We sell games furniture to families, youth clubs and small bars, and want a coin-operated football table of our own.
It has to play like a café table, but be light and cheap enough for a home.

1. Two teams of eleven on four rods each, in the usual rows of 1, 2, 5 and 3. Playing field at least 1,200 x 600 mm.
2. No more than 1,700 mm long, and 1,200 mm wide over the handles with all rods pushed in. Handles 800 to 1,000 mm above the floor.
3. Children stand opposite each other: no rod may come out of the far side.
4. It uses ten standard 35 mm balls. Scored balls stay inside until a one-euro coin (23.25 x 2.33 mm) frees all ten. The coin push takes 40 N at most. No mains or battery. Nobody may reach in for free balls.
5. A ball must come back within reach from walls and corners by itself, and a shot that enters the goal must stay in.
6. Each team keeps its score, up to ten, on the table.
7. The owner, alone, must get at jammed balls and the coins: locked in use, 50 N at most to open, and staying open by itself.
8. Players lean on the edge: 750 N anywhere along a long side, without tipping. Floors may be 5 mm out of level.
9. Dry, heated rooms, but drinks get spilt on the field and must not soak in.
10. No more than 95 kg.
11. 2,000 a year, at a factory cost of 380 euros or less.
12. We are panel furniture makers and buy in metal and plastic parts. Our router takes boards of about 1.3 m straight, or 1.6 m on its diagonal. Assembly is by hand tools.

---

**Eight rods that never come out opposite**

The figures set the length. A rod's axis lies 85 mm above the field and a figure reaches 80 mm below it, so a hanging foot clears by 5 mm. The toe is 15 mm forward and sweeps a radius of about 81 mm, so it passes at 4 mm. Feet on neighbouring rods must not meet, which needs a pitch above 2 x 81 = 162 mm. I take 170 mm. Seven pitches, and 73 mm from each keeper to his goal line, make a field of 1,336 mm. With goals and trim the table is 1,530 mm long.

This leaves a weakness. A foot touches a 35 mm ball up to √(98.5² − 67.5²) = 72 mm from the rod, so a band about 27 mm wide between rods is out of reach. A ball can stop there.

Across the field I have 690 mm. Each row's stroke nearly equals the gap between its figures: 270 mm for the two defenders at 296 mm pitch, 174 mm for three at 196 mm, and 96 mm for five at 117.5 mm. The strips left between 18 mm feet are 8 mm or less, far narrower than a ball. The keeper slides 164.5 mm; with his 18 mm foot that covers 182 mm of a 200 mm goal, and no ball fits through the rest.

A plain rod through both walls is cheapest, but it must still sit in the far wall when pulled out. Pushed in, the defence rod would then stick out at least 270 mm towards a child. I make the rods telescopic instead: a 16 x 2 mm steel tube slides through an acetal bearing in the near wall and over a fixed 10 mm steel rod bolted to the far wall. An acetal bush in the tube's end and a glide on the guide rod's tip carry it at two places. The guide rod is 450 mm long, so 117 mm still overlap with the defence rod fully out.

The tube's bore must stay clear for the glide. Each figure is therefore held by an M6 screw with a 1.5 mm dog point, which keys into a hole in the 2 mm wall without reaching the bore. Rubber bumpers and springs cushion both ends of the stroke.

The tube has a limit. With a defence rod out, the middle of its handle is about 390 mm beyond the bearing's waist, and the tube yields near 275 mm³ x 355 MPa / 390 mm = 250 N, or less with a figure's screw hole in the bend. The table must not be lifted by its rods, so each lower end has two drop handles, bolted through the board. Each is rated at 500 N and could carry half the table alone, 84 x 9.81 / 2 = 412 N. Folded, they stay inside the trim's length.

**Ten balls, one coin, no current**

Balls arrive from two goals and have to leave together at one opening. With no power, a solenoid is out. A gate at the end of a sloping row would work, but the player would have to hold it open until the tenth ball had rolled out. I use a V-shaped trough along the middle, 375 mm long for a row of 350 mm. A bought coin slide pushes a bar 55 mm inwards; the bar leans on the trough's back wall and tips it 47 degrees. Its floor then slopes 17 degrees the other way and the whole row rolls off. Two springs pull it back to its stop.

Two folded channels, falling 3 degrees, feed the trough. An aluminium tray, falling 4 degrees, takes the balls to an opening in the left side. A guard hangs over the tray with 39 mm below it: a ball passes, but an arm should not.

A hard back wall would throw a shot out of the goal again. A foam pad there has a 45 degree underside, with its nose 38 mm above the field, so a rolling ball goes under the nose and is turned down.

On the field, the sides rise 4 mm over 55 mm and the corners 9 mm over 250 mm. A formed PVC skin over MDF packing gives this shape in one sheet, with its edge caulked against spills.

**A lid that carries the game**

A service door in the side would reach the trough, but not the channels, which run 527 mm towards each goal. So the whole playing top hinges on the left side, over a tub that holds the ball return and coin box. I estimate the top at 39 kg. Shut, it turns about its hinges with 39 x 9.81 x 0.37 = 142 Nm. Two 250 N gas springs, stiffer when compressed, give about 123 Nm, which leaves (142 − 123) / 0.74, or about 25 N, at the hand. At their full length, 48 degrees, they outweigh the top and hold it open. If one loses its gas, the other gives 250 x 0.188 = 47 Nm where about 70 Nm is needed, and the top would fall on the owner's arms. One spring therefore has a locking sleeve on its rod. At full length it snaps under the end of the spring's tube, and at a rating of 500 N it can hold the top alone.

They push on two 30 x 20 x 2 mm steel beams under the field. The most comes from a locked sleeve that holds the top alone, 70 / 0.188 = 372 N. Even if all of it pushed straight up in mid-span, a beam would see 372 x 690 / 4 / 1,440 = 45 MPa; the 9 mm field alone would bow.

**Boards, and what they weigh**

The cost aim and our own trade point to MDF in wood-grain foil rather than plywood or solid wood. Mass sets the thickness. The panels cover about 4.3 m² at 16 mm on average; in 25 mm throughout they would add 4.3 x 9 x 0.75 = 29 kg and break the limit. So the tub is 18 mm with a 15 mm floor. Only the upper sides are 22 mm, because they hold the anchors of the long guide rods.

Cross boards sit in glued housings 6 mm deep, with round reliefs where the cutter can't make a square corner. The long sides, 1,512 and 1,520 mm, are routed on the diagonal. The 1,348 mm playfield is only sawn, since its grooves are in the boards around it.

The legs are MDF glued to 36 mm. Each has a shoulder under the tub's side, 145 x 15 mm, so wood takes the downward load, and three M8 bolts keep the splayed leg from turning. A lean over one leg gives (750 + 206) / 2,175 = 0.44 MPa there on average. But the foot stands 156 mm outside the shoulder, so the bolts must also hold 956 x 0.156 = 149 Nm, and the pressure gathers at the shoulder's outer end. Neither is worked out yet. Upright legs under the tub's flat bottom would put the feet some 450 mm from mid-length, and a lean at the very corner, 756 mm out, would leave a margin of only 1.6 against tipping. Splayed legs put the feet at 678 mm and raise it to 9.5. Across the table, the feet's centres are 1 mm outside the trim.

**Bought-in shapes**

44,000 figures a year justify a gravity die: solid aluminium, parted round the silhouette, with cores for the rod. Handles (TPU), bearings, anchors, bushes, glides and score beads are injection moulded. The goal hood is an aluminium die casting with its deck plates in one piece. Straight trims are extruded PVC. Channels, trough, tray and guard are cut by laser and bent, so they need no tools of their own. Ten beads a side run on a bent stainless wire. The coin slide, hook locks, hinges, gas springs, locking sleeve, carrying handles, feet, balls and fasteners are standard purchases.

**Putting it together**

The tub is glued up between its two sides, its floor and bulkheads are lacquered, and the legs and carrying handles are bolted on. Tray, guard, trough and channels go in from above, and the coin slide through the right side. The top is built round the field, closed with its sides and drawn together by two tie rods, then hinged to the tub. With the top held open, the locks and gas springs are fitted, and the locking sleeve is clipped on its spring from the side. The rods come last: guide rods from inside, then each tube through its bearing, with its figures threaded on as it comes. The handle is pushed on and pinned.

**Against the brief**

1. Met: 1,336 x 690 mm, 22 figures.
2. Met: 1,530 mm long, 1,066 mm over the handles, rods at 895 mm.
3. Met: the guide rod is fixed, and only its screw and flange stand out of the far side, by 8 mm.
4. The trough has room for ten balls and needs no power. Whether all ten roll out every time is to be tested, and so is the push, since the bought slide's own spring is unknown. The guard is to be tested with small, flat hands, both under it and through the 48 mm left above it; if one gets to the balls, the guard must be extended.
5. Missed between the rods; the rest is to be tested. A ball can run along a wall until the bank turns it in. It can then stop in the 27 mm band between rods, which misses this point: may players put it back by hand? A shot arriving some 20 mm above the field may come back off the pad's nose, so the pad is a slow-recovery foam, whose grade is to be chosen by trying such shots.
6. Met: ten beads a side.
7. About 25 N to lift, by estimate, to be tested; 48 degrees open. Whether the owner can free the sleeve with one hand and hold the top with the other is to be tried. The coin box has no lock of its own and relies on the locked top.
8. Tipping met for a weight that presses straight down; an outward pull on the edge is to be tested. The legs' bolts and shoulders are to be worked out for the lean, with more bolts or a longer shoulder if they fall short; then the whole table is to be load tested. The feet screw out 10 mm with 18 mm of thread left.
9. The field is sealed, to be tested. A drink that runs into a goal can still reach the tub's floor, and bare MDF would soak it up. Floor and bulkheads are therefore lacquered once the tub is glued up, which adds a working step; this seal is to be tested too.
10. Met: about 84 kg.
11. Not costed. MDF, a mechanical release, bent sheet and standard bought parts serve it, but the sum against 380 euros has still to be made from quotes.
12. Board lengths met, 1,520 mm of 1.6 m on the diagonal; whether the router takes that length at the lower sides' width of 231 mm is to be tried. Hand assembly is to be proved on the first table.

I won't release the table before the legs and the cost are worked out and within their limits, the tests above are passed and the question in point 5 is answered with a yes.

design.py (build123d, millimetres) builds the pieces and their assembly, and ends with product, the parts list, where each made piece names the folder of its shop programs. Its other words: bodies: what moves as one, the first standing still; joins: how the copies of a body hold; joints: a tree, each at 0 in the pose drawn; after: joints that move first; holds_by: the pair that keeps a setting, or hand, or load; loose: taken away before the rest moves; stops: copies that meet at the end of a range; loops: pins that close a linkage; followers: pushed along until they touch; springs: their two ends; order: each copy with the way it comes from, and how far; show: about six seconds of the product at work; carries: the load of its use; yearly: how many are made in a year; spec: the ratings, loads, sizes and flows of such a product. Part 1 of 2:

FILE: design.py
"""Coin-operated cafe football table: a hinged top with eight telescopic rods, on a tub that keeps the balls."""
from functools import cache
from math import acos, asin, cos, degrees, radians, sin, tan

from build123d import *


# Cabinet: x is across it, y along it from the half-way line, z above the floor
BOARD, THIN, SIDE_T, FIELD_T = 18, 15, 22, 9
OUTER = 367
INNER, TUB = OUTER - SIDE_T, OUTER - BOARD
END, GOAL_LINE, SIDE_END, SIDE_R = 745, 668, 756, 20
SEAM, SEAM_GAP, FIELD_Z, DECK_Z, SIDE_TOP = 762, 1, 810, 914, 930
SKIN_T, SKIN_GAP = 2, 1  # the gap to the walls is caulked
BANK_W, BANK_H, CORNER_W, CORNER_H = 55, 4, 250, 9  # raised sides and corners roll the ball back within reach
FILLET_W, WEDGE_W = 25, 190  # solid wood under them
FIELD_TOP = FIELD_Z - SKIN_T
FIELD_BASE = FIELD_TOP - FIELD_T
HOUSING, FIT, RELIEF, CORNER_R, DECK_LIP = 6, 0.1, 3.2, 7, 6  # glued housings
PILOT, PILOT_DEPTH, MOUNT_DEPTH = 2.8, 15, 18
GOAL_W, GOAL_NOTCH = 200, 210
BEAM_H, BEAM_W, BEAM_WALL, BEAM_R, TIE_Y, TIE_Z = 30, 20, 2, 3, 510, 784
KNEE_Z, SLOPE, SLOPE_Z, FLOOR_Z = 672, 30, 545, 554
FLOOR_END = END - (KNEE_Z - SLOPE_Z) / tan(radians(SLOPE))
COVE = [(760, 655), (660, 612), (535, 531)]
BULKHEAD_Y, BULKHEAD_TOP, BALL_NOTCH = 200, 755, 72
BEAM_Y, BEAM_Z = BULKHEAD_Y + BOARD - BEAM_W / 2, FIELD_BASE - BEAM_H / 2
PICKUP, PICKUP_Z = (360, 80), 630  # opening in the left side
TRIM_W, TRIM_CROWN, TRIM_SKIRT, TRIM_WALL, TRIM_CORNER = 26, 9, 6, 2.5, 35

# Stand
LEG_T, LEG_OUT, LEG_Z, LEG_TOP = 36, 388, 14, 680
LEG_TOE, LEG_HEEL, LEG_FRONT, LEG_BACK = 710, 640, 20, 27
LEG_BOLTS = [(470, 590), (380, 590), (400, 650)]
PANEL_H, PANEL_Z, PANEL_SETBACK, PANEL_SCREWS = 135, 282, 10, (-35, 35)
FOOT_Y, FOOT_D, INSERT_D, INSERT_L = 678, 36, 12, 25
CARRY_AT, CARRY_PLATE, CARRY_GRIP, CARRY_BOLT = (220, 716), (176, 50), 110, 76  # carrying handles, two on each lower end
CARRY_BOLTS = [(CARRY_AT[0] + dx, CARRY_AT[1]) for dx in (-CARRY_BOLT, CARRY_BOLT)]

# Rods: s runs along a rod from the table's middle toward its handle, with the rod pushed in
ROD_Z, ROD_PITCH = 895, 170
ROW_AT = {1: -3.5, 2: -2.5, 5: -0.5, 3: 1.5}  # blue rows, in pitches from the half-way line
MAN_PITCH, OUTER_MAN, KEEPER = {2: 296, 3: 196, 5: 117.5}, -286, -87
TUBE_D, TUBE_WALL, TUBE_L, TUBE_END = 16, 2, 830, -304
GUIDE_D, GUIDE_L, GUIDE_TAP = 10, 450, 16  # length and threads
GLIDE_D, GLIDE_L = 11.7, 5  # on the guide rod's tip, it runs in the tube's bore
PLAY, BORE, DRAFT = 0.3, 16.25, tan(radians(0.6))
TIGHT_BORE, LOOSE_BORE = TUBE_D - 0.6, GUIDE_D + 0.6  # in rubber: grips the tube, slides on the guide rod
HANDLE_S, HANDLE_L, HANDLE_D, WAIST_D = 415, 118, 31, 22
HANDLE_BORE, HANDLE_PIN, PIN_D, PIN_L = TUBE_D - 0.4, 70, 5, 30  # a spring pin goes right through handle and tube
HANDLE_DEPTH = TUBE_END + TUBE_L - HANDLE_S
MAN_W, MAN_REACH, MAN_CHEST, MAN_BACK, MAN_DRAFT = 32, 80, 12.5, 15, tan(radians(2))
DOG_M, DOG_D, DOG_L, DOG_THREAD, DOG_HOLE = 6, 4, 1.5, 6.5, 4.1  # ISO 4028 M6x8: its shoulder clamps the tube and its point keys into it
MAN_ROWS = [(-MAN_REACH, 9, 15, 5), (-76, 9, 15, 5), (-73, 8, 7, 4.5), (-67, 6.5, 4.5, 4.5), (-44, 9.5, 5, 5), (-40, 9, 5, 5), (-34, 10, 5.5, 5.5),
            (-32, 12, 7, 7), (-15, 11.5, 8, 8), (-13, 14, 10, 10), (-6, 15.5, MAN_CHEST, MAN_BACK), (6, MAN_W / 2, MAN_CHEST, MAN_BACK), (14, MAN_W / 2, 7, 7),
            (16, 13, 5, 5), (17.5, 4.3, 3.7, 3.7), (25, 4.2, 3.6, 3.6)]  # height, half width, and depth in front of and behind the rod
HEAD = [(31, (7, 6.3, 9.5)), (35, (7.8, 6.8, 7))]  # face and hair: height and half sizes
BUMPER_D, RIB_PITCH, RIB_W, COLLAR_D, COLLAR_W, COLLAR_S = 28, 8.5, 5, 25, 12, 128
FLANGE, FLANGE_T, FLANGE_SCREW = (66, 34), 3.5, 24
BEARING_HOLE, ANCHOR_HOLE, ANCHOR_BORE, SLEEVE_L, BUSH_L, BUSH_LIP = 22, 17, 10.1, SIDE_T - 0.5, 12, 2
ANCHOR_D = ANCHOR_HOLE + 0.1  # pressed into the board, which takes the guide rod's load off the screws
PIP_Z, PIP_H, PIP_HOLE = 7, 0.4, 3.3  # the bush snaps into its tube
WASHER_T, BUFFER_D, BUFFER_WIRE, BUFFER_L = 3, 24, 2, 24
END_WASHER_T, END_SPRING_D, END_SPRING_WIRE = 2.5, 15, 1.6
SHORT_BUMPER, LONG_BUMPER = RIB_PITCH + RIB_W, 2 * RIB_PITCH + RIB_W
END_BUMPER_S = TUBE_END - BUSH_LIP - SHORT_BUMPER
END_SPRING_L = END_BUMPER_S + INNER - END_WASHER_T

# Goals and scorers
HOOD_W, HOOD_DEPTH, HOOD_H, HOOD_WALL, HOOD_R, HOOD_LEAN = 208, 52, 57, 2.5, 40, 8
PLATE_FRONT, PLATE_BACK, PLATE_DEPTH, HOOD_SCREWS = 235, 205, 74, [(180, 37), (130, 22)]
LINER_T, LINER_LIP, STRIKER, STRIKER_T, STRIKER_SCREW = 1, 7, (190, 26), 1.5, (71, DECK_Z - BOARD / 2)
PAD_Z, PAD_NOSE, PAD_LAND = FIELD_Z + 14, 24, 3  # its 45 degree underside throws a shot down
WIRE_D, RAIL_X, RAIL_Y, RAIL_BACK, RAIL_H, RAIL_ARCH, RAIL_SPAN, RAIL_BEND = 4, 137, 50, 20, 32, 2200, 134, 9
RAIL_THREAD = 28
BEADS, BEAD_L, BEAD_D, BEAD_RIDGE = 10, 13.5, 20, 27
BEAD_WEB = 3  # only this web runs on the wire, so a bead passes the bends of the finished rail

# Ball return and coin release
BALL_D, FALL, TRAY_FALL = 35, 3, 4
CHANNEL_Z, CHANNEL_WIDE, CHANNEL_NARROW, CHANNEL_H, CHANNEL_LOW, CHANNEL_T, CHANNEL_SCREW = 718, 120, 28, 42, 30, 1, (70, 25)
TRAP_X, TRAP_Z, TRAP_REST, TRAP_TIP, TRAP_T = -19, 640, 30, 47, 1.2
TRAP_FLOOR, TRAP_FRONT, TRAP_BACK, TRAP_H, TRAP_END = 11, 55, 23, 76, 190
TRAP_STOP, TRAP_HOOK, SPRING_Y, RETURN_D, RETURN_WIRE, RETURN_L = 18, 50, 182, 10, 0.8, 85
TRAY_X, TRAY_Z, TRAY_L, TRAY_T, TRAY_H, TRAY_LIP, TRAY_SCREWS = 10, 596, 356, 1.5, 34, 12, [(-80, 22), (-300, 22)]
GUARD_X, GUARD_Z, GUARD_L, GUARD_H, GUARD_SCREWS = -250, 623, 128, 24, [(-20, 14), (-112, 14)]
BOX_X, BOX_W, BOX_H, BOX_T, BOX_RECESS = 280, 130, 55, 1, 4
SLIDE_Z, SLIDE_TRAVEL, SLIDE_BODY, SLIDE_BOLTS = TRAP_Z + 40, 55, (44, 24, 122), (76, 44)
BAR, BAR_T, BAR_X, BAR_SCREWS = (192, 20), 3, 47, (214, 230)

# Hinges, gas springs and locks
HINGE_YS, HINGE_X, HINGE_L, HINGE_LEAF, HINGE_BOLTS = (-600, 0, 600), -OUTER - 6, 60, 32, [(-18, 20), (18, 20)]
STRUT_FOOT, STRUT_HEAD = (-205, 640), (30, BEAM_Z)
STRUT_OPEN, STRUT_STROKE, STRUT_FORCE, STRUT_D, STRUT_ROD, EYE_D, EYE_W = 445, 180, 250, 18, 8, 16, 10
PROP_D, PROP_WALL, PROP_FOOT, PROP_L = 22, 1.5, 14, 184  # locking sleeve: at full length it ends 2 beyond the spring's tube
LOCK_YS, LOCK_Z, LOCK_D, LOCK_SCREW, CAM_AT, CATCH_Z, CATCH_PLAY = (-400, 400), 735, 19, 18, 15, 780, 1

# Standard fasteners
BUTTON_HEAD = {4: (7.6, 2.2, 2.5), 6: (10.5, 3.3, 4), 8: (14, 4.4, 5)}  # ISO 7380: across, high, key
NUT = {4: (7, 3.2, 5), 6: (10, 5.2, 7), 8: (13, 6.8, 9.2)}  # across flats, high, and high with a nylon insert
WASHER = {4: (4.3, 9, 0.8), 6: (6.4, 12, 1.6), 18: (19, 34, WASHER_T)}  # ISO 7089
WIDE_WASHER = {6: (6.4, 18, 1.6), 8: (8.4, 24, 2), 10: (10.5, 30, END_WASHER_T)}  # DIN 9021
COACH_HEAD, COACH_NECK, COACH_L = (14.2, 3.6), 3, 35  # ISO 8678 M6: a plain dome, on a square neck as long as the fittings are thick
M6_HOLE, M8_HOLE = 6.6, 9

ON_FACE = (Align.CENTER, Align.CENTER, Align.MIN)
UNDER_FACE = (Align.CENTER, Align.CENTER, Align.MAX)
BOTH = (-1, 1)
TRAP_AT = Pos(TRAP_X, 0, TRAP_Z) * Rot(0, TRAP_REST, 0)
TRAY_AT = Pos(TRAY_X, 0, TRAY_Z) * Rot(0, -TRAY_FALL, 0)
TRAP_BOLTS = [(TRAP_AT * Pos(u, 0, w)).position for u, w in [(0, 0), (TRAP_BACK + 3, TRAP_STOP), (TRAP_BACK + RETURN_L + 3, TRAP_HOOK)]]
GUARD_AT = Pos(GUARD_X, 0, GUARD_Z) * Rot(0, 90, 0)
TRAY_HOLES = [(TRAY_AT * Pos(x, 0, z)).position for x, z in TRAY_SCREWS]
GUARD_HOLES = [(GUARD_AT * Pos(x, 0, z)).position for x, z in GUARD_SCREWS]
PANEL_Y = LEG_TOE - (PANEL_Z - LEG_Z) * tan(radians(LEG_FRONT)) - (PANEL_SETBACK + BOARD / 2) / cos(radians(LEG_FRONT))
STRUT = Vector(STRUT_FOOT) - STRUT_HEAD
TO_FOOT, TO_HEAD = Vector(STRUT_FOOT) - (HINGE_X, SEAM), Vector(STRUT_HEAD) - (HINGE_X, SEAM)
OPEN = degrees(acos((TO_FOOT.length ** 2 + TO_HEAD.length ** 2 - STRUT_OPEN ** 2) / (2 * TO_FOOT.length * TO_HEAD.length))) - TO_FOOT.get_angle(TO_HEAD)
FILLET_L = 2 * (GOAL_LINE - WEDGE_W)
FILLET_SECTION = (-FILLET_W, 0), (0, 0), (0, BANK_H), (-FILLET_W, BANK_H * (1 - FILLET_W / BANK_W))
PAD_SECTION = (0, 0), (0, 2 * PAD_NOSE + PAD_LAND), (-PAD_NOSE, PAD_NOSE + PAD_LAND), (-PAD_NOSE, PAD_NOSE)


def men(row):
    """Where a row's figures stand along their rod."""
    return [KEEPER] if row == 1 else [OUTER_MAN + k * MAN_PITCH[row] for k in range(row)]


def bumper_s(row):
    return COLLAR_S + COLLAR_W if row == 1 else men(row)[-1] + MAN_W / 2


def stroke(row):
    return INNER - WASHER_T - BUFFER_L - bumper_s(row) - (SHORT_BUMPER if row == 1 else LONG_BUMPER)


def paired(points):
    return [(way * x, y) for x, y in points for way in BOTH]


def block(x0, x1, y0, y1):
    return [(x0, y0), (x1, y0), (x1, y1), (x0, y1)]


def face_of(height, base):
    """A board's face, on which heights count from the floor; the board's lower edge is at base."""
    return Plane(origin=(0, -base, height))


def spots(plane, points):
    return Locations(*[plane.location * Pos(*point) for point in points])


def housings(sections):
    """One seat for boards that meet, with the cutter's relief in each corner that is closed."""
    with BuildSketch(mode=Mode.PRIVATE) as seat:
        for corners in sections:
            add(Face(Wire.make_polygon(corners if Face(Wire.make_polygon(corners)).normal_at().Z > 0 else corners[::-1])))
        offset(amount=FIT, kind=Kind.INTERSECTION)
        face, centres = seat.face(), []
        for corner in face.vertices():
            at = Vector(corner)
            ways = [(edge.center() - at).normalized() for edge in face.edges() if edge.distance_to(at) < 0.001]
            if abs(at.Y - SEAM) > 1 and face.is_inside(centre := at + (ways[0] + ways[1]).normalized() * (RELIEF - FIT)):
                centres.append(centre)
        with Locations(*centres):
            Circle(RELIEF)
    return seat.sketch


def taper(d, floor, mouth):
    """A moulded bore on the z axis, which opens from d at its floor toward its mouth."""
    length = abs(mouth - floor)
    return Solid.make_cone(d / 2, d / 2 + length * DRAFT, length, Plane((0, 0, floor), z_dir=(0, 0, mouth - floor)))


def flange(start, end, height, t, angle=90, level=0):
    """A flange bent up (or down) at one thickness' radius from an edge of a sheet that lies to the left of start -> end."""
    along = Vector(end) - Vector(start)
    way = 1 if angle > 0 else -1
    plane = Plane(origin=(*start, level + t / 2), x_dir=(along.Y, -along.X, 0), z_dir=-along * way)
    with BuildSketch(plane, mode=Mode.PRIVATE) as section:
        with BuildLine():
            bend = JernArc((0, -t / 2), (1, 0), 2 * t, abs(angle))
            Line(bend @ 1, bend @ 1 + (bend % 1) * (height - 2 * t))
            inner = JernArc((0, t / 2), (1, 0), t, abs(angle))
            Polyline(inner @ 1, inner @ 1 + (bend % 1) * (height - 2 * t), bend @ 1 + (bend % 1) * (height - 2 * t))
            Line(bend @ 0, inner @ 0)
        make_face()
    return Solid.extrude(section.sketch.face(), along)


# ---------------------------------------------------------------- boards of the top

def top_sections():
    half = [block(END - BOARD, END, SEAM, DECK_Z), block(GOAL_LINE, END - DECK_LIP, DECK_Z - BOARD, DECK_Z),
            block(GOAL_LINE, GOAL_LINE + THIN, SEAM, DECK_Z), block(0, GOAL_LINE, FIELD_BASE, FIELD_TOP),
            block(BEAM_Y - BEAM_W / 2, BEAM_Y + BEAM_W / 2, FIELD_BASE - BEAM_H, FIELD_TOP)]
    return [[(way * y, z) for y, z in corners] for corners in half for way in BOTH]


@cache
def make_upper_side(hand):
    """hand: 1 for the right side, which takes the catch bolts; -1 for the left, which takes the hinges."""
    inside, outside = face_of(SIDE_T, SEAM), face_of(0, SEAM)
    rods = [(way * at * ROD_PITCH, ROD_Z) for way in BOTH for at in ROW_AT.values()]
    bolts = [(y, CATCH_Z) for y in LOCK_YS] if hand > 0 else [(y + dy, SEAM + dz) for y in HINGE_YS for dy, dz in HINGE_BOLTS]
    with BuildPart() as side:
        with BuildSketch(outside) as outline:
            Polygon(*block(-SIDE_END, SIDE_END, SEAM, SIDE_TOP), align=None)
            fillet(outline.vertices().group_by(Axis.Y)[-1], SIDE_R)
        extrude(amount=SIDE_T)
        with BuildSketch(inside):
            add(housings(top_sections()))
        extrude(amount=-HOUSING, mode=Mode.SUBTRACT)
        for points, d in [(rods[:4], BEARING_HOLE), (rods[4:], ANCHOR_HOLE), (paired([(TIE_Y, TIE_Z)]), M8_HOLE), (bolts, M6_HOLE)]:
            with spots(inside, points):
                Hole(d / 2)
        with spots(outside, [(y + way * FLANGE_SCREW, z) for y, z in rods for way in BOTH]):
            Hole(PILOT / 2, MOUNT_DEPTH)
    return side.part


@cache
def make_upper_end():
    inside = face_of(BOARD, SEAM)
    with BuildPart() as end:
        Box(2 * (INNER + HOUSING), DECK_Z - SEAM, BOARD, align=(Align.CENTER, Align.MIN, Align.MIN))
        with spots(inside, [(0, DECK_Z)]):  # rebate for the deck
            Box(2 * OUTER, 2 * BOARD, BOARD - DECK_LIP, align=UNDER_FACE, mode=Mode.SUBTRACT)
        with spots(inside, paired([STRIKER_SCREW])):
            Hole(PILOT / 2, PILOT_DEPTH)
    return end.part


@cache
def make_goal_wall():
    with BuildPart() as wall:
        with BuildSketch(face_of(0, SEAM)):
            Polygon(*block(-INNER - HOUSING, INNER + HOUSING, SEAM, DECK_Z - BOARD), align=None)
            with Locations((0, DECK_Z)):
                RectangleRounded(GOAL_NOTCH, 2 * (DECK_Z - FIELD_TOP), CORNER_R, mode=Mode.SUBTRACT)
        extrude(amount=THIN)
        with spots(face_of(THIN, SEAM), [(0, FIELD_BASE + FIELD_T / 2)]):  # groove for the field
            Box(2 * OUTER, FIELD_T + 2 * FIT, HOUSING, align=UNDER_FACE, mode=Mode.SUBTRACT)
    return wall.part


@cache
def make_deck():
    top = Plane.XY.offset(BOARD)
    with BuildPart() as deck:
        with BuildSketch():
            Polygon(*block(-INNER - HOUSING, INNER + HOUSING, 0, END - DECK_LIP - GOAL_LINE), align=None)
            RectangleRounded(GOAL_NOTCH, 2 * (END - BOARD - GOAL_LINE), CORNER_R, mode=Mode.SUBTRACT)
        extrude(amount=BOARD)
        with spots(top, paired(HOOD_SCREWS)):
            Hole(PILOT / 2, PILOT_DEPTH)
        with spots(top, paired([(RAIL_X, RAIL_Y)])):  # room for the rail's upper nuts
            CounterBoreHole(4.5 / 2, 5, NUT[4][1])
        with spots(Plane.XZ, [(x, z - DECK_Z + BOARD) for x, z in paired([STRIKER_SCREW])]):
            Hole(PILOT / 2)
    return deck.part


@cache
def make_field():
    with BuildPart() as field:
        Box(2 * (GOAL_LINE + HOUSING), 2 * (INNER + HOUSING), FIELD_T, align=ON_FACE)
    return field.part


def hipped(slab, x, y):
    """What is left of a slab under the two slopes that rise into the field's corner at x, y."""
    for z_dir in [(-CORNER_H, 0, CORNER_W), (0, -CORNER_H, CORNER_W)]:
        slab = slab.split(Plane((x, y, CORNER_H), z_dir=z_dir), Keep.BOTTOM)
    return slab


def field_relief(margin):
    """A slab whose top is level at z = 0, and rises along both sides and into the corners."""
    quarter = Solid.make_box(INNER + margin, GOAL_LINE + margin, 4 * CORNER_H, Plane.XY.offset(-2 * CORNER_H))
    with BuildPart(mode=Mode.PRIVATE) as relief:
        add([quarter.split(slope, Keep.BOTTOM) for slope in (Plane.XY, Plane((INNER - BANK_W, 0, 0), z_dir=(-BANK_H, 0, BANK_W)))])
        add(hipped(quarter, INNER, GOAL_LINE))
        mirror(about=Plane.YZ)
        mirror(about=Plane.XZ)
    return relief.part


@cache
def make_wedge():
    with BuildPart() as wedge:
        add(hipped(Solid.make_box(WEDGE_W, WEDGE_W, CORNER_H), WEDGE_W, WEDGE_W))
    return wedge.part


@cache
def make_strip(section, length):
    """A bevelled strip along x."""
    with BuildPart() as strip:
        with BuildSketch(Plane.YZ):
            Polygon(*section, align=None)
        extrude(amount=length / 2, both=True)
    return strip.part


@cache
def make_skin():
    relief = field_relief(-SKIN_GAP)
    with BuildPart() as skin:
        add(Pos(0, 0, SKIN_T) * relief)
        add(relief, mode=Mode.SUBTRACT)
    return skin.part


@cache
def make_beam():
    """Box section, stiff enough for a gas spring to push on without bowing the field."""
    with BuildPart() as beam:
        with BuildSketch(Plane.YZ):
            RectangleRounded(BEAM_W, BEAM_H, BEAM_R)
            RectangleRounded(BEAM_W - 2 * BEAM_WALL, BEAM_H - 2 * BEAM_WALL, BEAM_R - BEAM_WALL, mode=Mode.SUBTRACT)
        extrude(amount=INNER + HOUSING, both=True)
        with spots(Plane.XZ, [(STRUT_HEAD[0], 0)]):
            Hole(M8_HOLE / 2)
    return beam.part


def trim_section(filled=False):
    """A crown whose two ledges lie on the side's edge, with a skirt down each face."""
    w, t = TRIM_W / 2, SIDE_T / 2
    with BuildSketch(mode=Mode.PRIVATE) as section:
        Ellipse(w - 0.2, TRIM_CROWN)
        split(bisect_by=Plane.XZ, keep=Keep.BOTTOM)
        Polygon((-w, -TRIM_SKIRT), (w, -TRIM_SKIRT), (w - 0.2, 0), (0.2 - w, 0), align=None)
        if not filled:
            Ellipse(w - TRIM_WALL - 1, TRIM_CROWN - TRIM_WALL, mode=Mode.SUBTRACT)
            Polygon((-t - 0.2, -TRIM_SKIRT - 1), (t + 0.2, -TRIM_SKIRT - 1), (t, 0), (-t, 0), align=None, mode=Mode.SUBTRACT)
    return section.sketch


@cache
def make_trim(length):
    with BuildPart() as trim:
        with BuildSketch():
            add(trim_section())
        extrude(amount=length / 2, both=True)
    return trim.part

@cache
def make_trim_corner(filled=False):
    """Its origin is the side's unrounded corner, and z halves that corner."""
    reach = TRIM_CORNER * cos(radians(45))
    with BuildPart() as corner:
        with BuildLine(Plane.YZ) as path:
            FilletPolyline((-reach, -reach), (0, 0), (reach, -reach), radius=SIDE_R)
        with BuildSketch(Plane(origin=(0, -reach, -reach), x_dir=(-1, 0, 0), z_dir=(0, 1, 1))):
            add(trim_section(filled))
        sweep(path=path.line)
    return corner.part


TOP_TRIM_L, END_TRIM_L = 2 * (SIDE_END - TRIM_CORNER), SIDE_TOP - TRIM_CORNER - SEAM


# ---------------------------------------------------------------- goals and scorers

def hood_shape(inset):
    """The hood's outside, or with an inset the room inside it."""
    w, depth, h, drop = HOOD_W / 2 - inset, HOOD_DEPTH - inset, HOOD_H - inset, HOOD_H * tan(radians(3))
    with BuildPart(mode=Mode.PRIVATE) as shape:
        with BuildSketch(Plane.YZ) as profile:
            Polygon((0, 0), (depth, 0), (depth - drop, h), (0, h), align=None)
            fillet(profile.vertices().group_by(Axis.Y)[-1].sort_by(Axis.X)[-1], HOOD_R - inset)
        extrude(amount=w, both=True)
        with BuildSketch(Plane.XZ):
            Trapezoid(2 * w, HOOD_H, 90 - HOOD_LEAN, align=(Align.CENTER, Align.MIN))
        extrude(amount=-HOOD_DEPTH, mode=Mode.INTERSECT)
        fillet([e for e in shape.edges() if abs(e.center().X) > 1 and e.center().Y > 1 and e.center().Z > 1], 8 - inset)
    return shape.part

@cache
def make_hood():
    """The hood with its two deck plates."""
    top = Plane.XY.offset(HOOD_WALL)
    with BuildPart() as hood:
        with BuildSketch() as plates:
            Polygon((-PLATE_FRONT, 0), (PLATE_FRONT, 0), (PLATE_BACK, PLATE_DEPTH), (-PLATE_BACK, PLATE_DEPTH), align=None)
            fillet(plates.vertices().group_by(Axis.Y)[-1], 15)
        extrude(amount=HOOD_WALL)
        add(hood_shape(0))
        fillet([e for e in hood.edges().filter_by_position(Axis.Z, HOOD_WALL, HOOD_WALL + 0.01) if abs(e.center().X) < HOOD_W / 2 and 1 < e.center().Y < HOOD_DEPTH], 2)
        add(hood_shape(HOOD_WALL), mode=Mode.SUBTRACT)
        with spots(top, paired(HOOD_SCREWS)):
            CounterSinkHole(4.5 / 2, 4, HOOD_WALL, 90)
        with spots(top, paired([(RAIL_X, RAIL_Y)])):
            Hole(4.5 / 2)
    return hood.part


@cache
def make_liner():
    """Lies on its back; z points to the field and y up from the seam."""
    t, w, depth, h = LINER_T, GOAL_W / 2 - 2 * LINER_T, END - BOARD - GOAL_LINE, DECK_Z - SEAM
    with BuildPart() as liner:
        Box(2 * w, h, t, align=(Align.CENTER, Align.MIN, Align.MIN))
        add(flange((w, 0), (w, h), depth - t, t))
        add(flange((0, 0), (0, h), LINER_LIP + t, t, -90).moved(Pos(w + 2 * t, 0, depth - t) * Rot(0, -90, 0)))
        with Locations((w, 0, depth - THIN - 1)):  # steps over the goal wall
            Box(2 * LINER_LIP + 10, 2 * (FIELD_Z + 1 - SEAM), depth, align=ON_FACE, mode=Mode.SUBTRACT)
        mirror(about=Plane.YZ)
        with spots(face_of(t, SEAM), paired([STRIKER_SCREW])):
            Hole(5 / 2, 2 * t)
    return liner.part


@cache
def make_striker():
    with BuildPart() as plate:
        with BuildSketch():
            RectangleRounded(*STRIKER, 3, align=(Align.CENTER, Align.MAX))
        extrude(amount=STRIKER_T)
        with spots(face_of(STRIKER_T, DECK_Z), paired([STRIKER_SCREW])):
            Hole(5 / 2)
    return plate.part


def rail_path():
    """The wire's centre line from foot to foot; the origin lies on the deck between the feet."""
    lean = asin(RAIL_SPAN / RAIL_ARCH)
    shoulder = Vector(RAIL_SPAN, RAIL_BACK, RAIL_H - RAIL_ARCH * (1 - cos(lean)))
    with BuildLine(mode=Mode.PRIVATE) as path:
        FilletPolyline((RAIL_X, 0, -BOARD - 7), (RAIL_X, 0, 10), shoulder + Vector(cos(lean), 0, -sin(lean)) * 17, shoulder, radius=RAIL_BEND)
        mirror(about=Plane.YZ)
        ThreePointArc(shoulder, (0, RAIL_BACK, RAIL_H), (-shoulder.X, shoulder.Y, shoulder.Z))
    return path.wire()


@cache
def make_rail():
    path = rail_path()
    with BuildPart() as rail:
        with BuildSketch(Plane(origin=path @ 0, z_dir=path % 0)):
            Circle(WIRE_D / 2)
        sweep(path=path)
    return rail.part


@cache
def make_bead():
    r, half, bore = BEAD_D / 2, BEAD_L / 2, (WIRE_D + PLAY) / 2
    with BuildPart() as bead:
        with BuildSketch(Plane.XZ) as section:
            Polygon((bore, 0), (BEAD_RIDGE / 2, 0), (BEAD_RIDGE / 2, 0.7), (r + 0.2, 2.2), (r, half), (r - 1.6, half), (r - 1.8, 1),
                    (bore, BEAD_WEB / 2), align=None)  # hollow at both ends
            fillet([v for v in section.vertices() if 0.9 < v.Y < 3 and v.X > bore + 1], 0.6)
            mirror(about=Plane.XZ)
        revolve(axis=Axis.Z)
    return bead.part


# ---------------------------------------------------------------- rods

def underside_holes(row):
    """Place along the tube and size of the holes for the bush's pip and the keeper's collar."""
    return [(PIP_Z, PIP_HOLE)] + [(COLLAR_S + COLLAR_W / 2 - TUBE_END, DOG_HOLE)] * (row == 1)


@cache
def make_tube(row):
    with BuildPart() as tube:
        Cylinder(TUBE_D / 2, TUBE_L, align=ON_FACE)
        Cylinder(TUBE_D / 2 - TUBE_WALL, TUBE_L, align=ON_FACE, mode=Mode.SUBTRACT)
        with spots(Plane.XZ.offset(TUBE_D / 2), [(0, s - TUBE_END) for s in men(row)]):
            Hole(DOG_HOLE / 2, TUBE_D / 2)
        for z, d in underside_holes(row):
            with spots(Plane.YZ.offset(TUBE_D / 2), [(0, z)]):
                Hole(d / 2, TUBE_D / 2)
        with spots(Plane.YZ, [(0, HANDLE_S + HANDLE_PIN - TUBE_END)]):
            Hole(PIN_D / 2)
    return tube.part


@cache
def make_guide_rod():
    with BuildPart() as rod:
        Cylinder(GUIDE_D / 2, GUIDE_L, align=ON_FACE)
        with Locations((0, 0, 0), (0, 0, GUIDE_L)):  # M6 in both ends
            Hole(3, GUIDE_TAP)
            Hole(2.5, GUIDE_TAP + 4)
    return rod.part


@cache
def make_glide():
    with BuildPart() as glide:
        Cylinder(GLIDE_D / 2, GLIDE_L)
        chamfer(glide.edges().filter_by(GeomType.CIRCLE), 0.5)
        Hole(6.1 / 2)
    return glide.part


@cache
def make_bush():
    with BuildPart() as bush:
        Cylinder(TUBE_D / 2 - TUBE_WALL - 0.05, BUSH_L, align=ON_FACE)
        Cylinder(TUBE_D / 2 - 0.1, BUSH_LIP, align=UNDER_FACE)
        with Locations(Plane.YZ.location * Pos(0, PIP_Z, TUBE_D / 2 - TUBE_WALL + PIP_H)):
            Cone(PIP_HOLE / 2 - 0.1, PIP_HOLE / 2 - 0.4, 2 * PIP_H, align=UNDER_FACE)
        Hole((GUIDE_D + PLAY) / 2)
    return bush.part


def wall_mount(d):
    """A flange for the side's outer face, and a sleeve, d at its root, that ends short of the inner face where the buffers bear."""
    with BuildPart(mode=Mode.PRIVATE) as mount:
        with BuildSketch():
            SlotOverall(*FLANGE, rotation=90)
        extrude(amount=FLANGE_T, taper=1)
        Cone(d / 2 - SLEEVE_L * DRAFT, d / 2, SLEEVE_L, align=UNDER_FACE)
        chamfer(mount.edges().sort_by(Axis.Z)[0], 0.8)
        with Locations(*[(0, way * FLANGE_SCREW, FLANGE_T) for way in BOTH]):
            CounterSinkHole(4.5 / 2, 4, FLANGE_T, 90)
    return mount.part


@cache
def make_bearing():
    with BuildPart() as bearing:
        add(wall_mount(BEARING_HOLE))
        for mouth in (FLANGE_T, -SLEEVE_L):
            add(taper(TUBE_D + PLAY, -SIDE_T / 2, mouth), mode=Mode.SUBTRACT)
    return bearing.part


@cache
def make_anchor(sized=True):
    with BuildPart() as anchor:
        add(wall_mount(ANCHOR_D + 0.7))
        add(taper(ANCHOR_BORE - 0.5, 0, -SLEEVE_L), mode=Mode.SUBTRACT)
        if sized:  # a parallel sleeve and seat keep the guide rod from drooping
            with BuildSketch():
                Circle(ANCHOR_D)
                Circle(ANCHOR_D / 2, mode=Mode.SUBTRACT)
                Circle(ANCHOR_BORE / 2)
            extrude(amount=-SLEEVE_L, mode=Mode.SUBTRACT)
        Hole(M6_HOLE / 2)
    return anchor.part


@cache
def make_bumper(ribs, bore):
    with BuildPart() as bumper:
        Cylinder(BUMPER_D / 2 - 3, (ribs - 1) * RIB_PITCH + RIB_W, align=ON_FACE)
        with Locations(*[(0, 0, k * RIB_PITCH) for k in range(ribs)]):
            Cylinder(BUMPER_D / 2, RIB_W, align=ON_FACE)
        fillet([e for e in bumper.edges().filter_by(GeomType.CIRCLE) if e.radius > BUMPER_D / 2 - 1], 2)
        Hole(bore / 2)
    return bumper.part


@cache
def make_collar():
    with BuildPart() as collar:
        Cylinder(COLLAR_D / 2, COLLAR_W, align=ON_FACE)
        chamfer(collar.edges().filter_by(GeomType.CIRCLE), 0.5)
        Hole(BORE / 2)
        with Locations(Plane.YZ.location * Pos(0, COLLAR_W / 2, COLLAR_D / 2)):  # M6 from below
            Hole(DOG_M / 2, COLLAR_D / 2)
    return collar.part


@cache
def make_figure(drilled=True):
    """Hangs on the x axis and faces +y."""
    with BuildPart() as figure:
        for z, w, front, back in MAN_ROWS:
            with BuildSketch(Plane.XY.offset(z)) as row:
                right = [(w - back * MAN_DRAFT, -back), (w, 0), (w - front * MAN_DRAFT, front)]
                Polygon(*right, *[(-x, y) for x, y in right[::-1]], align=None)
                fillet(row.vertices().filter_by(lambda v: abs(v.Y) > 1), 0.7 * min(front, back))
        loft(ruled=True)
        for way in BOTH:  # draft on the sole
            split(bisect_by=Plane((0, 0, -MAN_REACH), z_dir=(0, way * MAN_DRAFT, 1)))
        for z, size in HEAD:
            add(Pos(0, 0, z) * scale(Solid.make_sphere(1), size, mode=Mode.PRIVATE))
        with Locations(Pos(0, 4, 29) * Rot(-90, 0, 0)):  # nose
            Cone(2.2, 0.8, 4, align=ON_FACE)
        with BuildSketch(Plane.XZ.offset(-3.8)):  # V neck
            Polygon((0, 9.5), (6, 18), (-6, 18), align=None)
        extrude(amount=-10, taper=-3, mode=Mode.SUBTRACT)
        with Locations(Plane.XZ.offset(MAN_BACK)):  # recess round the screw, M6 below it
            Hole(4.5, 0.5)
            if drilled:
                Hole(DOG_M / 2, MAN_BACK)
        if drilled:
            Cylinder(BORE / 2, 2 * MAN_W, rotation=(0, 90, 0), mode=Mode.SUBTRACT)
    return figure.part


@cache
def make_handle():
    r, bore, depth = HANDLE_D / 2, HANDLE_BORE / 2, HANDLE_DEPTH
    with BuildPart() as handle:
        with BuildSketch(Plane.XZ):
            with BuildLine():
                Polyline((r - 0.3, 3.5), (r - 0.3, 1.5), (r - 1.8, 0), (bore + 0.7, 0), (bore, 1.5), (bore, depth), (0, depth), (0, HANDLE_L), (r - 5, HANDLE_L))
                RadiusArc((r - 5, HANDLE_L), (r, HANDLE_L - 4), 5.2)
                Line((r, HANDLE_L - 4), (r, 60))
                Spline((r, 60), (WAIST_D / 2, 26), (r - 0.3, 3.5), tangents=[(0, -1), (0.35, -1)])
            make_face()
        revolve(axis=Axis.Z)
        with Locations(Plane.YZ.location * Pos(0, HANDLE_PIN)):
            Hole(PIN_D / 2)
    return handle.part


@cache
def make_spring(outer, wire, length):
    with BuildPart() as spring:
        Cylinder(outer / 2, length, align=ON_FACE)
        Hole(outer / 2 - wire)
    return spring.part


# ---------------------------------------------------------------- tub and stand

KNEE_INSIDE = (END - BOARD, KNEE_Z + BOARD * tan(radians(45 - SLOPE / 2)))
SLOPE_SECTION = [(END, KNEE_Z), KNEE_INSIDE, (FLOOR_END, SLOPE_Z + BOARD / cos(radians(SLOPE))), (FLOOR_END, SLOPE_Z)]


def lower_end_section(top):
    return [(END, KNEE_Z), (END, top), (END - BOARD, top), KNEE_INSIDE]


def tub_sections():
    half = [lower_end_section(SEAM), SLOPE_SECTION, block(0, FLOOR_END, FLOOR_Z - THIN, FLOOR_Z),
            block(BULKHEAD_Y, BULKHEAD_Y + BOARD, FLOOR_Z, SEAM)]
    return [[(way * y, z) for y, z in corners] for corners in half for way in BOTH]


@cache
def make_lower_side(hand):
    """hand: 1 for the right side, with coin slide and locks; -1 for the left, with pickup opening and hinges."""
    (tip, _), _, (_, base) = COVE
    inside, outside = face_of(BOARD, base), face_of(0, base)
    with BuildPart() as side:
        with BuildSketch(outside):
            with BuildLine():
                Polyline((0, SEAM), (tip, SEAM), COVE[0])
                ThreePointArc(*COVE)
                Line(COVE[2], (0, base))
                mirror(about=Plane.YZ)
            make_face()
            with Locations((0, SLIDE_Z if hand > 0 else PICKUP_Z)):
                size, r = ((SLIDE_BODY[0] + 6, SLIDE_BODY[1] + 6), CORNER_R) if hand > 0 else (PICKUP, 25)
                RectangleRounded(*size, r, mode=Mode.SUBTRACT)
        extrude(amount=BOARD)
        with BuildSketch(inside):
            add(housings(tub_sections()))
        extrude(amount=-HOUSING, mode=Mode.SUBTRACT)
        with spots(inside, paired(LEG_BOLTS)):
            Hole(M8_HOLE / 2)
        if hand > 0:
            with spots(inside, [(y, LOCK_Z) for y in LOCK_YS]):
                Hole(LOCK_D / 2)
            with spots(inside, [(y + way * LOCK_SCREW, LOCK_Z) for y in LOCK_YS for way in BOTH]):
                Hole(PILOT / 2, PILOT_DEPTH)
            with spots(inside, [(0, SLIDE_Z)]), GridLocations(*SLIDE_BOLTS, 2, 2):
                Hole(M6_HOLE / 2)
        else:
            with spots(inside, [(y + dy, SEAM - dz) for y in HINGE_YS for dy, dz in HINGE_BOLTS]):
                Hole(M6_HOLE / 2)
    return side.part


KNEE = Plane(origin=(0, -END, -KNEE_Z), x_dir=(0, 1, 0), z_dir=(1, 0, 0))  # tub sections about the end's knee


@cache
def make_lower_end():
    with BuildPart() as end:
        with BuildSketch(KNEE):
            Polygon(*lower_end_section(SEAM - SEAM_GAP), align=None)
        extrude(amount=TUB + HOUSING, both=True)
        with spots(Plane.XZ, [(x, z - KNEE_Z) for x, z in paired(CARRY_BOLTS)]):
            Hole(M6_HOLE / 2)
        with spots(Plane.XZ.offset(BOARD), [(x, CHANNEL_Z + z - KNEE_Z) for x, z in paired([CHANNEL_SCREW])]):
            Hole(PILOT / 2, PILOT_DEPTH + 0.5)
    return end.part


@cache
def make_slope():
    with BuildPart() as slope:
        with BuildSketch(KNEE):
            Polygon(*SLOPE_SECTION, align=None)
        extrude(amount=TUB + HOUSING, both=True)
    return slope.part


@cache
def make_floor():
    with BuildPart() as floor:
        Box(2 * (TUB + HOUSING), 2 * FLOOR_END, THIN, align=ON_FACE)
        with BuildSketch(Plane.XY.offset(THIN)):  # seat for the coin box
            with Locations((BOX_X, 0)):
                RectangleRounded(BOX_W + 5, BOX_W + 5, CORNER_R)
        extrude(amount=-BOX_RECESS, mode=Mode.SUBTRACT)
    return floor.part


@cache
def make_bulkhead():
    top, sill = face_of(BOARD, FLOOR_Z), CHANNEL_Z - (END - BOARD - BULKHEAD_Y) * tan(radians(FALL))
    with BuildPart() as bulkhead:
        with BuildSketch(face_of(0, FLOOR_Z)):
            Polygon(*block(-TUB - HOUSING, TUB + HOUSING, FLOOR_Z, BULKHEAD_TOP), align=None)
            with Locations((0, BULKHEAD_TOP)):
                RectangleRounded(BALL_NOTCH, 2 * (BULKHEAD_TOP - sill), CORNER_R, mode=Mode.SUBTRACT)
        extrude(amount=BOARD)
        with spots(top, [(p.X, p.Z) for p in TRAP_BOLTS]):
            Hole(M6_HOLE / 2)
        with spots(top, [STRUT_FOOT]):
            Hole(M8_HOLE / 2)
        with spots(top, [(p.X, p.Z) for p in TRAY_HOLES + GUARD_HOLES]):
            Hole(PILOT / 2)
    return bulkhead.part


@cache
def make_leg(hand):
    """Lies on its outer face; its toe points to hand * x."""
    rise, inside = LEG_TOP - LEG_Z, face_of(LEG_T, LEG_Z)
    outline = [(LEG_HEEL, LEG_Z), (LEG_TOE, LEG_Z), (LEG_TOE - rise * tan(radians(LEG_FRONT)), LEG_TOP), (LEG_HEEL - rise * tan(radians(LEG_BACK)), LEG_TOP)]
    panel = Pos(hand * PANEL_Y, PANEL_Z) * Rot(0, 0, hand * LEG_FRONT)
    with BuildPart() as leg:
        with BuildSketch(face_of(0, LEG_Z)):
            Polygon(*[(hand * y, z) for y, z in outline][::hand], align=None)
        extrude(amount=LEG_T)
        with spots(inside, [(0, COVE[2][1])]):  # the tub's side stands on this shoulder
            Box(2 * END, rise, OUTER - LEG_OUT + LEG_T, align=(Align.CENTER, Align.MIN, Align.MAX), mode=Mode.SUBTRACT)
        with BuildSketch(inside):
            with Locations(panel):
                add(housings([block(-BOARD / 2, BOARD / 2, -PANEL_H / 2, PANEL_H / 2)]))
        extrude(amount=-HOUSING, mode=Mode.SUBTRACT)
        with spots(inside, [(hand * y, z) for y, z in LEG_BOLTS]):
            Hole(M8_HOLE / 2)
        with Locations(*[Pos(0, -LEG_Z) * panel * Pos(0, v) * Rot(180, 0, 0) for v in PANEL_SCREWS]):
            CounterSinkHole(5.5 / 2, 5, LEG_T, 90)
        with Locations(Pos(hand * FOOT_Y, 0, LEG_T / 2) * Rot(90, 0, 0)):
            Hole(10 / 2, INSERT_L + 10)
    return leg.part


@cache
def make_panel():
    half = LEG_OUT - LEG_T + HOUSING
    with BuildPart() as panel:
        Box(2 * half, BOARD, PANEL_H)
        with Locations(*[Pos(way * half, 0, v) * Rot(0, 90, 0) for way in BOTH for v in PANEL_SCREWS]):
            Hole(3.5 / 2, 42)
    return panel.part


# ---------------------------------------------------------------- ball return and coin release

@cache
def make_channel():
    """Its origin is the foot of the back flange; it narrows toward -y."""
    t, length = CHANNEL_T, (END - BOARD - BULKHEAD_Y) / cos(radians(FALL))
    back, tab = -2 * t * tan(radians(45 - FALL / 2)), CHANNEL_SCREW[0] + 15
    with BuildPart() as channel:
        with BuildSketch():
            Polygon((CHANNEL_NARROW, -length), (CHANNEL_WIDE, back - 3), (tab, back),
                    (-tab, back), (-CHANNEL_WIDE, back - 3), (-CHANNEL_NARROW, -length), align=None)
        extrude(amount=t)
        add(flange((CHANNEL_NARROW, -length), (CHANNEL_WIDE, back - 3), CHANNEL_H, t))
        add(flange((-CHANNEL_WIDE, back - 3), (-CHANNEL_NARROW, -length), CHANNEL_H, t))
        split(bisect_by=Plane((0, 0, CHANNEL_H), z_dir=(0, CHANNEL_LOW - CHANNEL_H, length)), keep=Keep.BOTTOM)  # lower under the gas spring
        add(flange((tab, back), (-tab, back), 38, t, 90 - FALL))
        with spots(Plane.XZ.rotated((-FALL, 0, 0)), paired([CHANNEL_SCREW])):
            Hole(5 / 2, 2 * t)
    return channel.part


@cache
def make_trap():
    """A V trough that tips about the y axis, with an ear at each end."""
    t = TRAP_T
    end, back, ear = TRAP_END - 2 * t, TRAP_BACK - 2 * t, 12
    with BuildPart() as trap:
        with BuildSketch(Plane.XY.offset(TRAP_FLOOR)):
            Polygon(*block(-TRAP_FRONT, back, -end, end), align=None)
            with Locations(*[(u * (ear + 1), way * end) for u in BOTH for way in BOTH]):  # bend reliefs
                SlotOverall(5, 2, rotation=90, mode=Mode.SUBTRACT)
        extrude(amount=t)
        add(flange((back, -end), (back, end), TRAP_H - TRAP_FLOOR, t, level=TRAP_FLOOR))
        for way in BOTH:
            add(flange((way * ear, way * end), (-way * ear, way * end), TRAP_FLOOR + t + 10, t, -90, TRAP_FLOOR))
        Cylinder(M6_HOLE / 2, 2 * BULKHEAD_Y, rotation=(90, 0, 0), mode=Mode.SUBTRACT)
        with spots(Plane.YZ.offset(TRAP_BACK), paired([(SPRING_Y, TRAP_HOOK)])):  # for the springs' hooks
            Hole(1.5, 2 * t)
    return trap.part

def pan(length, height, screws, lip=0):
    """A sheet that spans the bulkheads, with a flange at each side, one across its +x end, and a lip turned down at the other."""
    t = TRAY_T
    half = BULKHEAD_Y - 2 * t
    with BuildPart(mode=Mode.PRIVATE) as sheet:
        with BuildSketch() as floor:
            Polygon(*block(-length, 0, -half, half), align=None)
            chamfer(floor.vertices(), 3)
        extrude(amount=t)
        for start, end in [((3 - length, -half), (-3, -half)), ((0, 3 - half), (0, half - 3)), ((-3, half), (3 - length, half))]:
            add(flange(start, end, height, t))
        if lip:
            add(flange((-length, half - 3), (-length, 3 - half), lip, t, -90))
        with spots(Plane.XZ, screws):
            Hole(5 / 2)
    return sheet.part


@cache
def make_tray():
    return pan(TRAY_L, TRAY_H, TRAY_SCREWS, TRAY_LIP)


@cache
def make_guard():
    """Stands over the tray: a ball rolls under it, but no arm gets past it to the trap."""
    return pan(GUARD_L, GUARD_H, GUARD_SCREWS)


@cache
def make_coin_box():
    half = BOX_W / 2 - 2 * BOX_T
    with BuildPart() as box:
        with BuildSketch() as floor:
            Rectangle(2 * half, 2 * half)
            chamfer(floor.vertices(), 2)
        extrude(amount=BOX_T)
        with PolarLocations(0, 4):
            add(flange((half, 2 - half), (half, half - 2), BOX_H, BOX_T))
    return box.part


@cache
def make_push_bar():
    with BuildPart() as bar:
        with BuildSketch():
            RectangleRounded(*BAR, 3, align=(Align.MIN, Align.CENTER))
        extrude(amount=BAR_T)
        with Locations(*[(x - BAR_X, 0) for x in BAR_SCREWS]):
            Hole(4.5 / 2)
    return bar.part

# ---------------------------------------------------------------- bought units

@cache
def make_slide_body():
    """Coin slide. The origin is on the side's outer face."""
    w, h, length = SLIDE_BODY
    with BuildPart() as body:
        with BuildSketch(Plane.YZ):
            RectangleRounded(SLIDE_BOLTS[0] + 18, SLIDE_BOLTS[1] + 18, 6)
            with GridLocations(*SLIDE_BOLTS, 2, 2):
                Rectangle(M6_HOLE, M6_HOLE, mode=Mode.SUBTRACT)
        extrude(amount=COACH_NECK)
        Box(length, w, h, align=(Align.MAX, Align.CENTER, Align.CENTER))
        Box(3 * length, 32.3, 6.3, mode=Mode.SUBTRACT)
        with Locations((16 - SLIDE_TRAVEL, 0, 0)):  # the coin drops here
            Cylinder(13, h, align=UNDER_FACE, mode=Mode.SUBTRACT)
    return body.part


@cache
def make_slide():
    length, grip = SLIDE_BODY[2], COACH_NECK + SLIDE_TRAVEL
    with BuildPart() as slide:
        with BuildSketch(Plane.XZ):
            Polygon((-length - 40, -3), (-length - 4, -3), (-length - 4, -7), (-length, -7), (-length, -3), (grip + 4, -3),
                    (grip + 4, 20), (grip, 20), (grip, 3), (-length - 40, 3), align=None)
        extrude(amount=16, both=True)
        with Locations((16, 0, 3)):  # takes a one-euro coin, 23.25 x 2.33
            Hole(23.6 / 2, 2.5)
        with Locations(*[(x - OUTER, 0, 0) for x in BAR_SCREWS]):
            Hole(2)
    return slide.part


@cache
def make_lock_body():
    """Screw-on hook lock. The origin is on the side's inner face, and z points into the tub."""
    with BuildPart() as body:
        with BuildSketch():
            RectangleRounded(2 * LOCK_SCREW + 14, 24, 4)
        extrude(amount=2)
        Cylinder(10, CAM_AT - 0.2, align=ON_FACE)
        Cylinder(LOCK_D / 2 - 0.1, BOARD, align=UNDER_FACE)
        Hole(6.55)
        with Locations(*[(way * LOCK_SCREW, 0, 2) for way in BOTH]):
            CounterSinkHole(4.5 / 2, 4, 2, 90)
    return body.part


@cache
def make_lock_plug():
    """Its hook lies over the catch bolt straight above the barrel, so lifting the top does not turn it."""
    reach, gap = CATCH_Z - LOCK_Z, 3 + CATCH_PLAY
    with BuildPart() as plug:
        with BuildSketch(Plane.XY.offset(CAM_AT)) as hook:
            Polygon((-10, -10), (10, -10), (12, reach + 12), (-14, reach + 12), align=None)
            fillet(hook.vertices(), 6)
            with Locations((0, reach)):
                Circle(gap, mode=Mode.SUBTRACT)
                Polygon((0, gap), (0, -gap), (20, -gap - 6), (20, gap), align=None, mode=Mode.SUBTRACT)
        extrude(amount=2.5)
        with Locations((0, 0, -BOARD)):
            Cylinder(6.5, BOARD + CAM_AT, align=ON_FACE)
            Cylinder(8.5, 1.5, align=UNDER_FACE)
            Box(2, 8, 12, mode=Mode.SUBTRACT)  # keyway
    return plug.part


@cache
def make_hinge_leaf(upper):
    """Butt hinge with a riveted pin. Its pin lies on the y axis."""
    way, gap, third = (1 if upper else -1), -OUTER - HINGE_X, HINGE_L / 3
    middle = gap - COACH_NECK / 2
    with BuildPart() as leaf:
        with Locations((middle, 0, way * (HINGE_LEAF + gap) / 2)):
            Box(COACH_NECK, HINGE_L, HINGE_LEAF - gap)
        for y, length in [(0, third - 0.4)] if upper else [(-third, third), (third, third)]:
            with Locations((0, y, 0)):
                Cylinder(gap - 0.5, length, rotation=(90, 0, 0))
            with Locations((middle, y, way * gap / 2)):
                Box(COACH_NECK, length, gap)
        Cylinder(2.55 if upper else 2.5, HINGE_L, rotation=(90, 0, 0), mode=Mode.SUBTRACT if upper else Mode.ADD)
        with Locations(*[(middle, y, way * z) for y, z in HINGE_BOLTS]):
            Box(COACH_NECK, M6_HOLE, M6_HOLE, mode=Mode.SUBTRACT)
    return leaf.part


@cache
def make_strut(tube):
    """A gas spring's tube or its rod. The tube's eye is at the origin, and the rod comes out along z."""
    start = EYE_D + 4
    stop = start + STRUT_STROKE + 25
    eye, neck = (0, start) if tube else (STRUT.length, stop - STRUT_OPEN + STRUT.length)
    with BuildPart() as strut:
        with Locations((0, 0, (eye + neck) / 2)):
            Cylinder(STRUT_ROD / 2, abs(eye - neck))
        with Locations(Pos(0, 0, eye) * Rot(90, 0, 0)):
            Cylinder(EYE_D / 2, EYE_W)
            Hole(8.2 / 2)
        with BuildSketch(Plane.XZ):
            if tube:
                Polygon(*block(0, STRUT_D / 2, start, stop + 20), align=None)
                Polygon(*block(0, STRUT_D / 2 - 1.4, start + 4, stop), align=None, mode=Mode.SUBTRACT)
                Polygon(*block(0, STRUT_ROD / 2 + 0.05, stop, stop + 20), align=None, mode=Mode.SUBTRACT)
            else:
                Polygon(*block(0, STRUT_D / 2 - 1.5, neck - 10, neck), align=None)  # piston
        revolve(axis=Axis.Z)
    return strut.part


@cache
def make_locking_sleeve():
    """Half a tube, clipped to a gas spring's rod from the side. At full length its free end snaps sideways, under the end of the spring's tube."""
    with BuildPart() as sleeve:
        Cylinder(PROP_D / 2, PROP_L, align=UNDER_FACE)
        with Locations((0, 0, -PROP_WALL)):
            Cylinder(PROP_D / 2 - PROP_WALL, PROP_L, align=UNDER_FACE, mode=Mode.SUBTRACT)
            Box(2 * PROP_D, PROP_D, PROP_L, align=(Align.CENTER, Align.MIN, Align.MAX), mode=Mode.SUBTRACT)
        with BuildSketch():  # the rod's way in
            with Locations((0, PROP_D / 2)):
                SlotCenterToCenter(PROP_D, STRUT_ROD, rotation=90)
        extrude(amount=-PROP_WALL, mode=Mode.SUBTRACT)
    return sleeve.part


@cache
def make_carrying_handle():
    """Drop handle, folded down. The origin is on the lower end's outer face."""
    with BuildPart() as handle:
        Box(*CARRY_PLATE, COACH_NECK, align=ON_FACE)
        with Locations(*[(way * CARRY_GRIP / 2, 16, 0) for way in BOTH]):
            Box(14, 12, 15, align=ON_FACE)
        with Locations(*[(way * CARRY_GRIP / 2, -6.5, 10) for way in BOTH]):
            Cylinder(4, 45, rotation=(90, 0, 0))
        with Locations((0, -29, 10)):
            Cylinder(6, CARRY_GRIP + 10, rotation=(0, 90, 0))
        with Locations(*[(way * CARRY_BOLT, 0, 0) for way in BOTH]):
            Box(M6_HOLE, M6_HOLE, 3 * COACH_NECK, mode=Mode.SUBTRACT)
    return handle.part


@cache
def make_foot():
    with BuildPart() as foot:
        Cylinder(FOOT_D / 2, LEG_Z - 3, align=ON_FACE)
        fillet(foot.edges().filter_by(GeomType.CIRCLE), 3)
        Cylinder(4, LEG_Z + INSERT_L + 3, align=ON_FACE)  # M8 stud
    return foot.part


@cache
def make_ring(bore, outside, height):
    with BuildPart() as ring:
        Cylinder(outside / 2, height, align=ON_FACE)
        Hole(bore / 2)
    return ring.part


@cache
def make_ball():
    with BuildPart() as ball:
        Sphere(BALL_D / 2)
    return ball.part


@cache
def make_stud(d, length):
    with BuildPart() as stud:
        Cylinder(d / 2, length, align=UNDER_FACE)
    return stud.part


@cache
def make_dog_screw():
    """Its origin is on the shoulder."""
    with BuildPart() as screw:
        Cylinder(DOG_M / 2, DOG_THREAD, align=ON_FACE)
        Cylinder(DOG_D / 2, DOG_L, align=UNDER_FACE)
        with BuildSketch(Plane.XY.offset(DOG_THREAD)):
            RegularPolygon(DOG_M / 4, 6, major_radius=False)
        extrude(amount=-3.5, mode=Mode.SUBTRACT)
    return screw.part


@cache
def make_coach_bolt():
    across, high = COACH_HEAD
    with BuildPart() as bolt:
        Cylinder(across / 2, high, align=ON_FACE)
        fillet(bolt.edges().sort_by(Axis.Z)[-1], 0.85 * high)
        Box(6.2, 6.2, COACH_NECK, align=UNDER_FACE)
        Cylinder(3, COACH_L, align=UNDER_FACE)
    return bolt.part


@cache
def make_button_screw(d, length):
    across, high, key = BUTTON_HEAD[d]
    with BuildPart() as screw:
        Cylinder(across / 2, high, align=ON_FACE)
        fillet(screw.edges().sort_by(Axis.Z)[-1], 0.85 * high)
        Cylinder(d / 2, length, align=UNDER_FACE)
        with BuildSketch(Plane.XY.offset(high)):
            RegularPolygon(key / 2, 6, major_radius=False)
        extrude(amount=-0.6 * high, mode=Mode.SUBTRACT)
    return screw.part


@cache
def make_wood_screw(d, length, pan=False):
    r, top = d / 2, 3.4 if pan else 0
    head = [(r, 0), (4, 0), (4, 1.8), (2.6, top)] if pan else [(r, -r), (d, 0)]
    with BuildPart() as screw:
        with BuildSketch(Plane.XZ):
            Polygon((0, -length), (r, 1.2 * d - length), *head, (0, top), align=None)
        revolve(axis=Axis.Z)
        with Locations((0, 0, top)):
            for turn in (0, 90):  # cross recess
                Box(d, 0.8, 2.4, rotation=(0, 0, turn), mode=Mode.SUBTRACT)
    return screw.part


@cache
def make_nut(d, kind="plain"):
    flats, high, with_nylon = NUT[d]
    with BuildPart() as nut:
        with BuildSketch():
            RegularPolygon(flats / 2, 6, major_radius=False)
        extrude(amount=high)
        if kind == "nylon":
            Cylinder(0.47 * flats, with_nylon, align=ON_FACE)
        if kind == "dome":
            Cylinder(0.47 * flats, 2 * d, align=ON_FACE)
            fillet(nut.edges().sort_by(Axis.Z)[-1], 0.45 * flats)
        Hole(d / 2, 1.4 * d)
    return nut.part


# ---------------------------------------------------------------- places

def facing(x, y, z, way):
    """A place whose z points along way; its y is up where way is level."""
    return Plane(origin=(x, y, z), z_dir=way, x_dir=Vector(0, 0, 1).cross(Vector(way))).location


def across(x, y, z, way):
    return facing(x, y, z, (way, 0, 0))


def lengthwise(x, y, z, way):
    return facing(x, y, z, (0, way, 0))
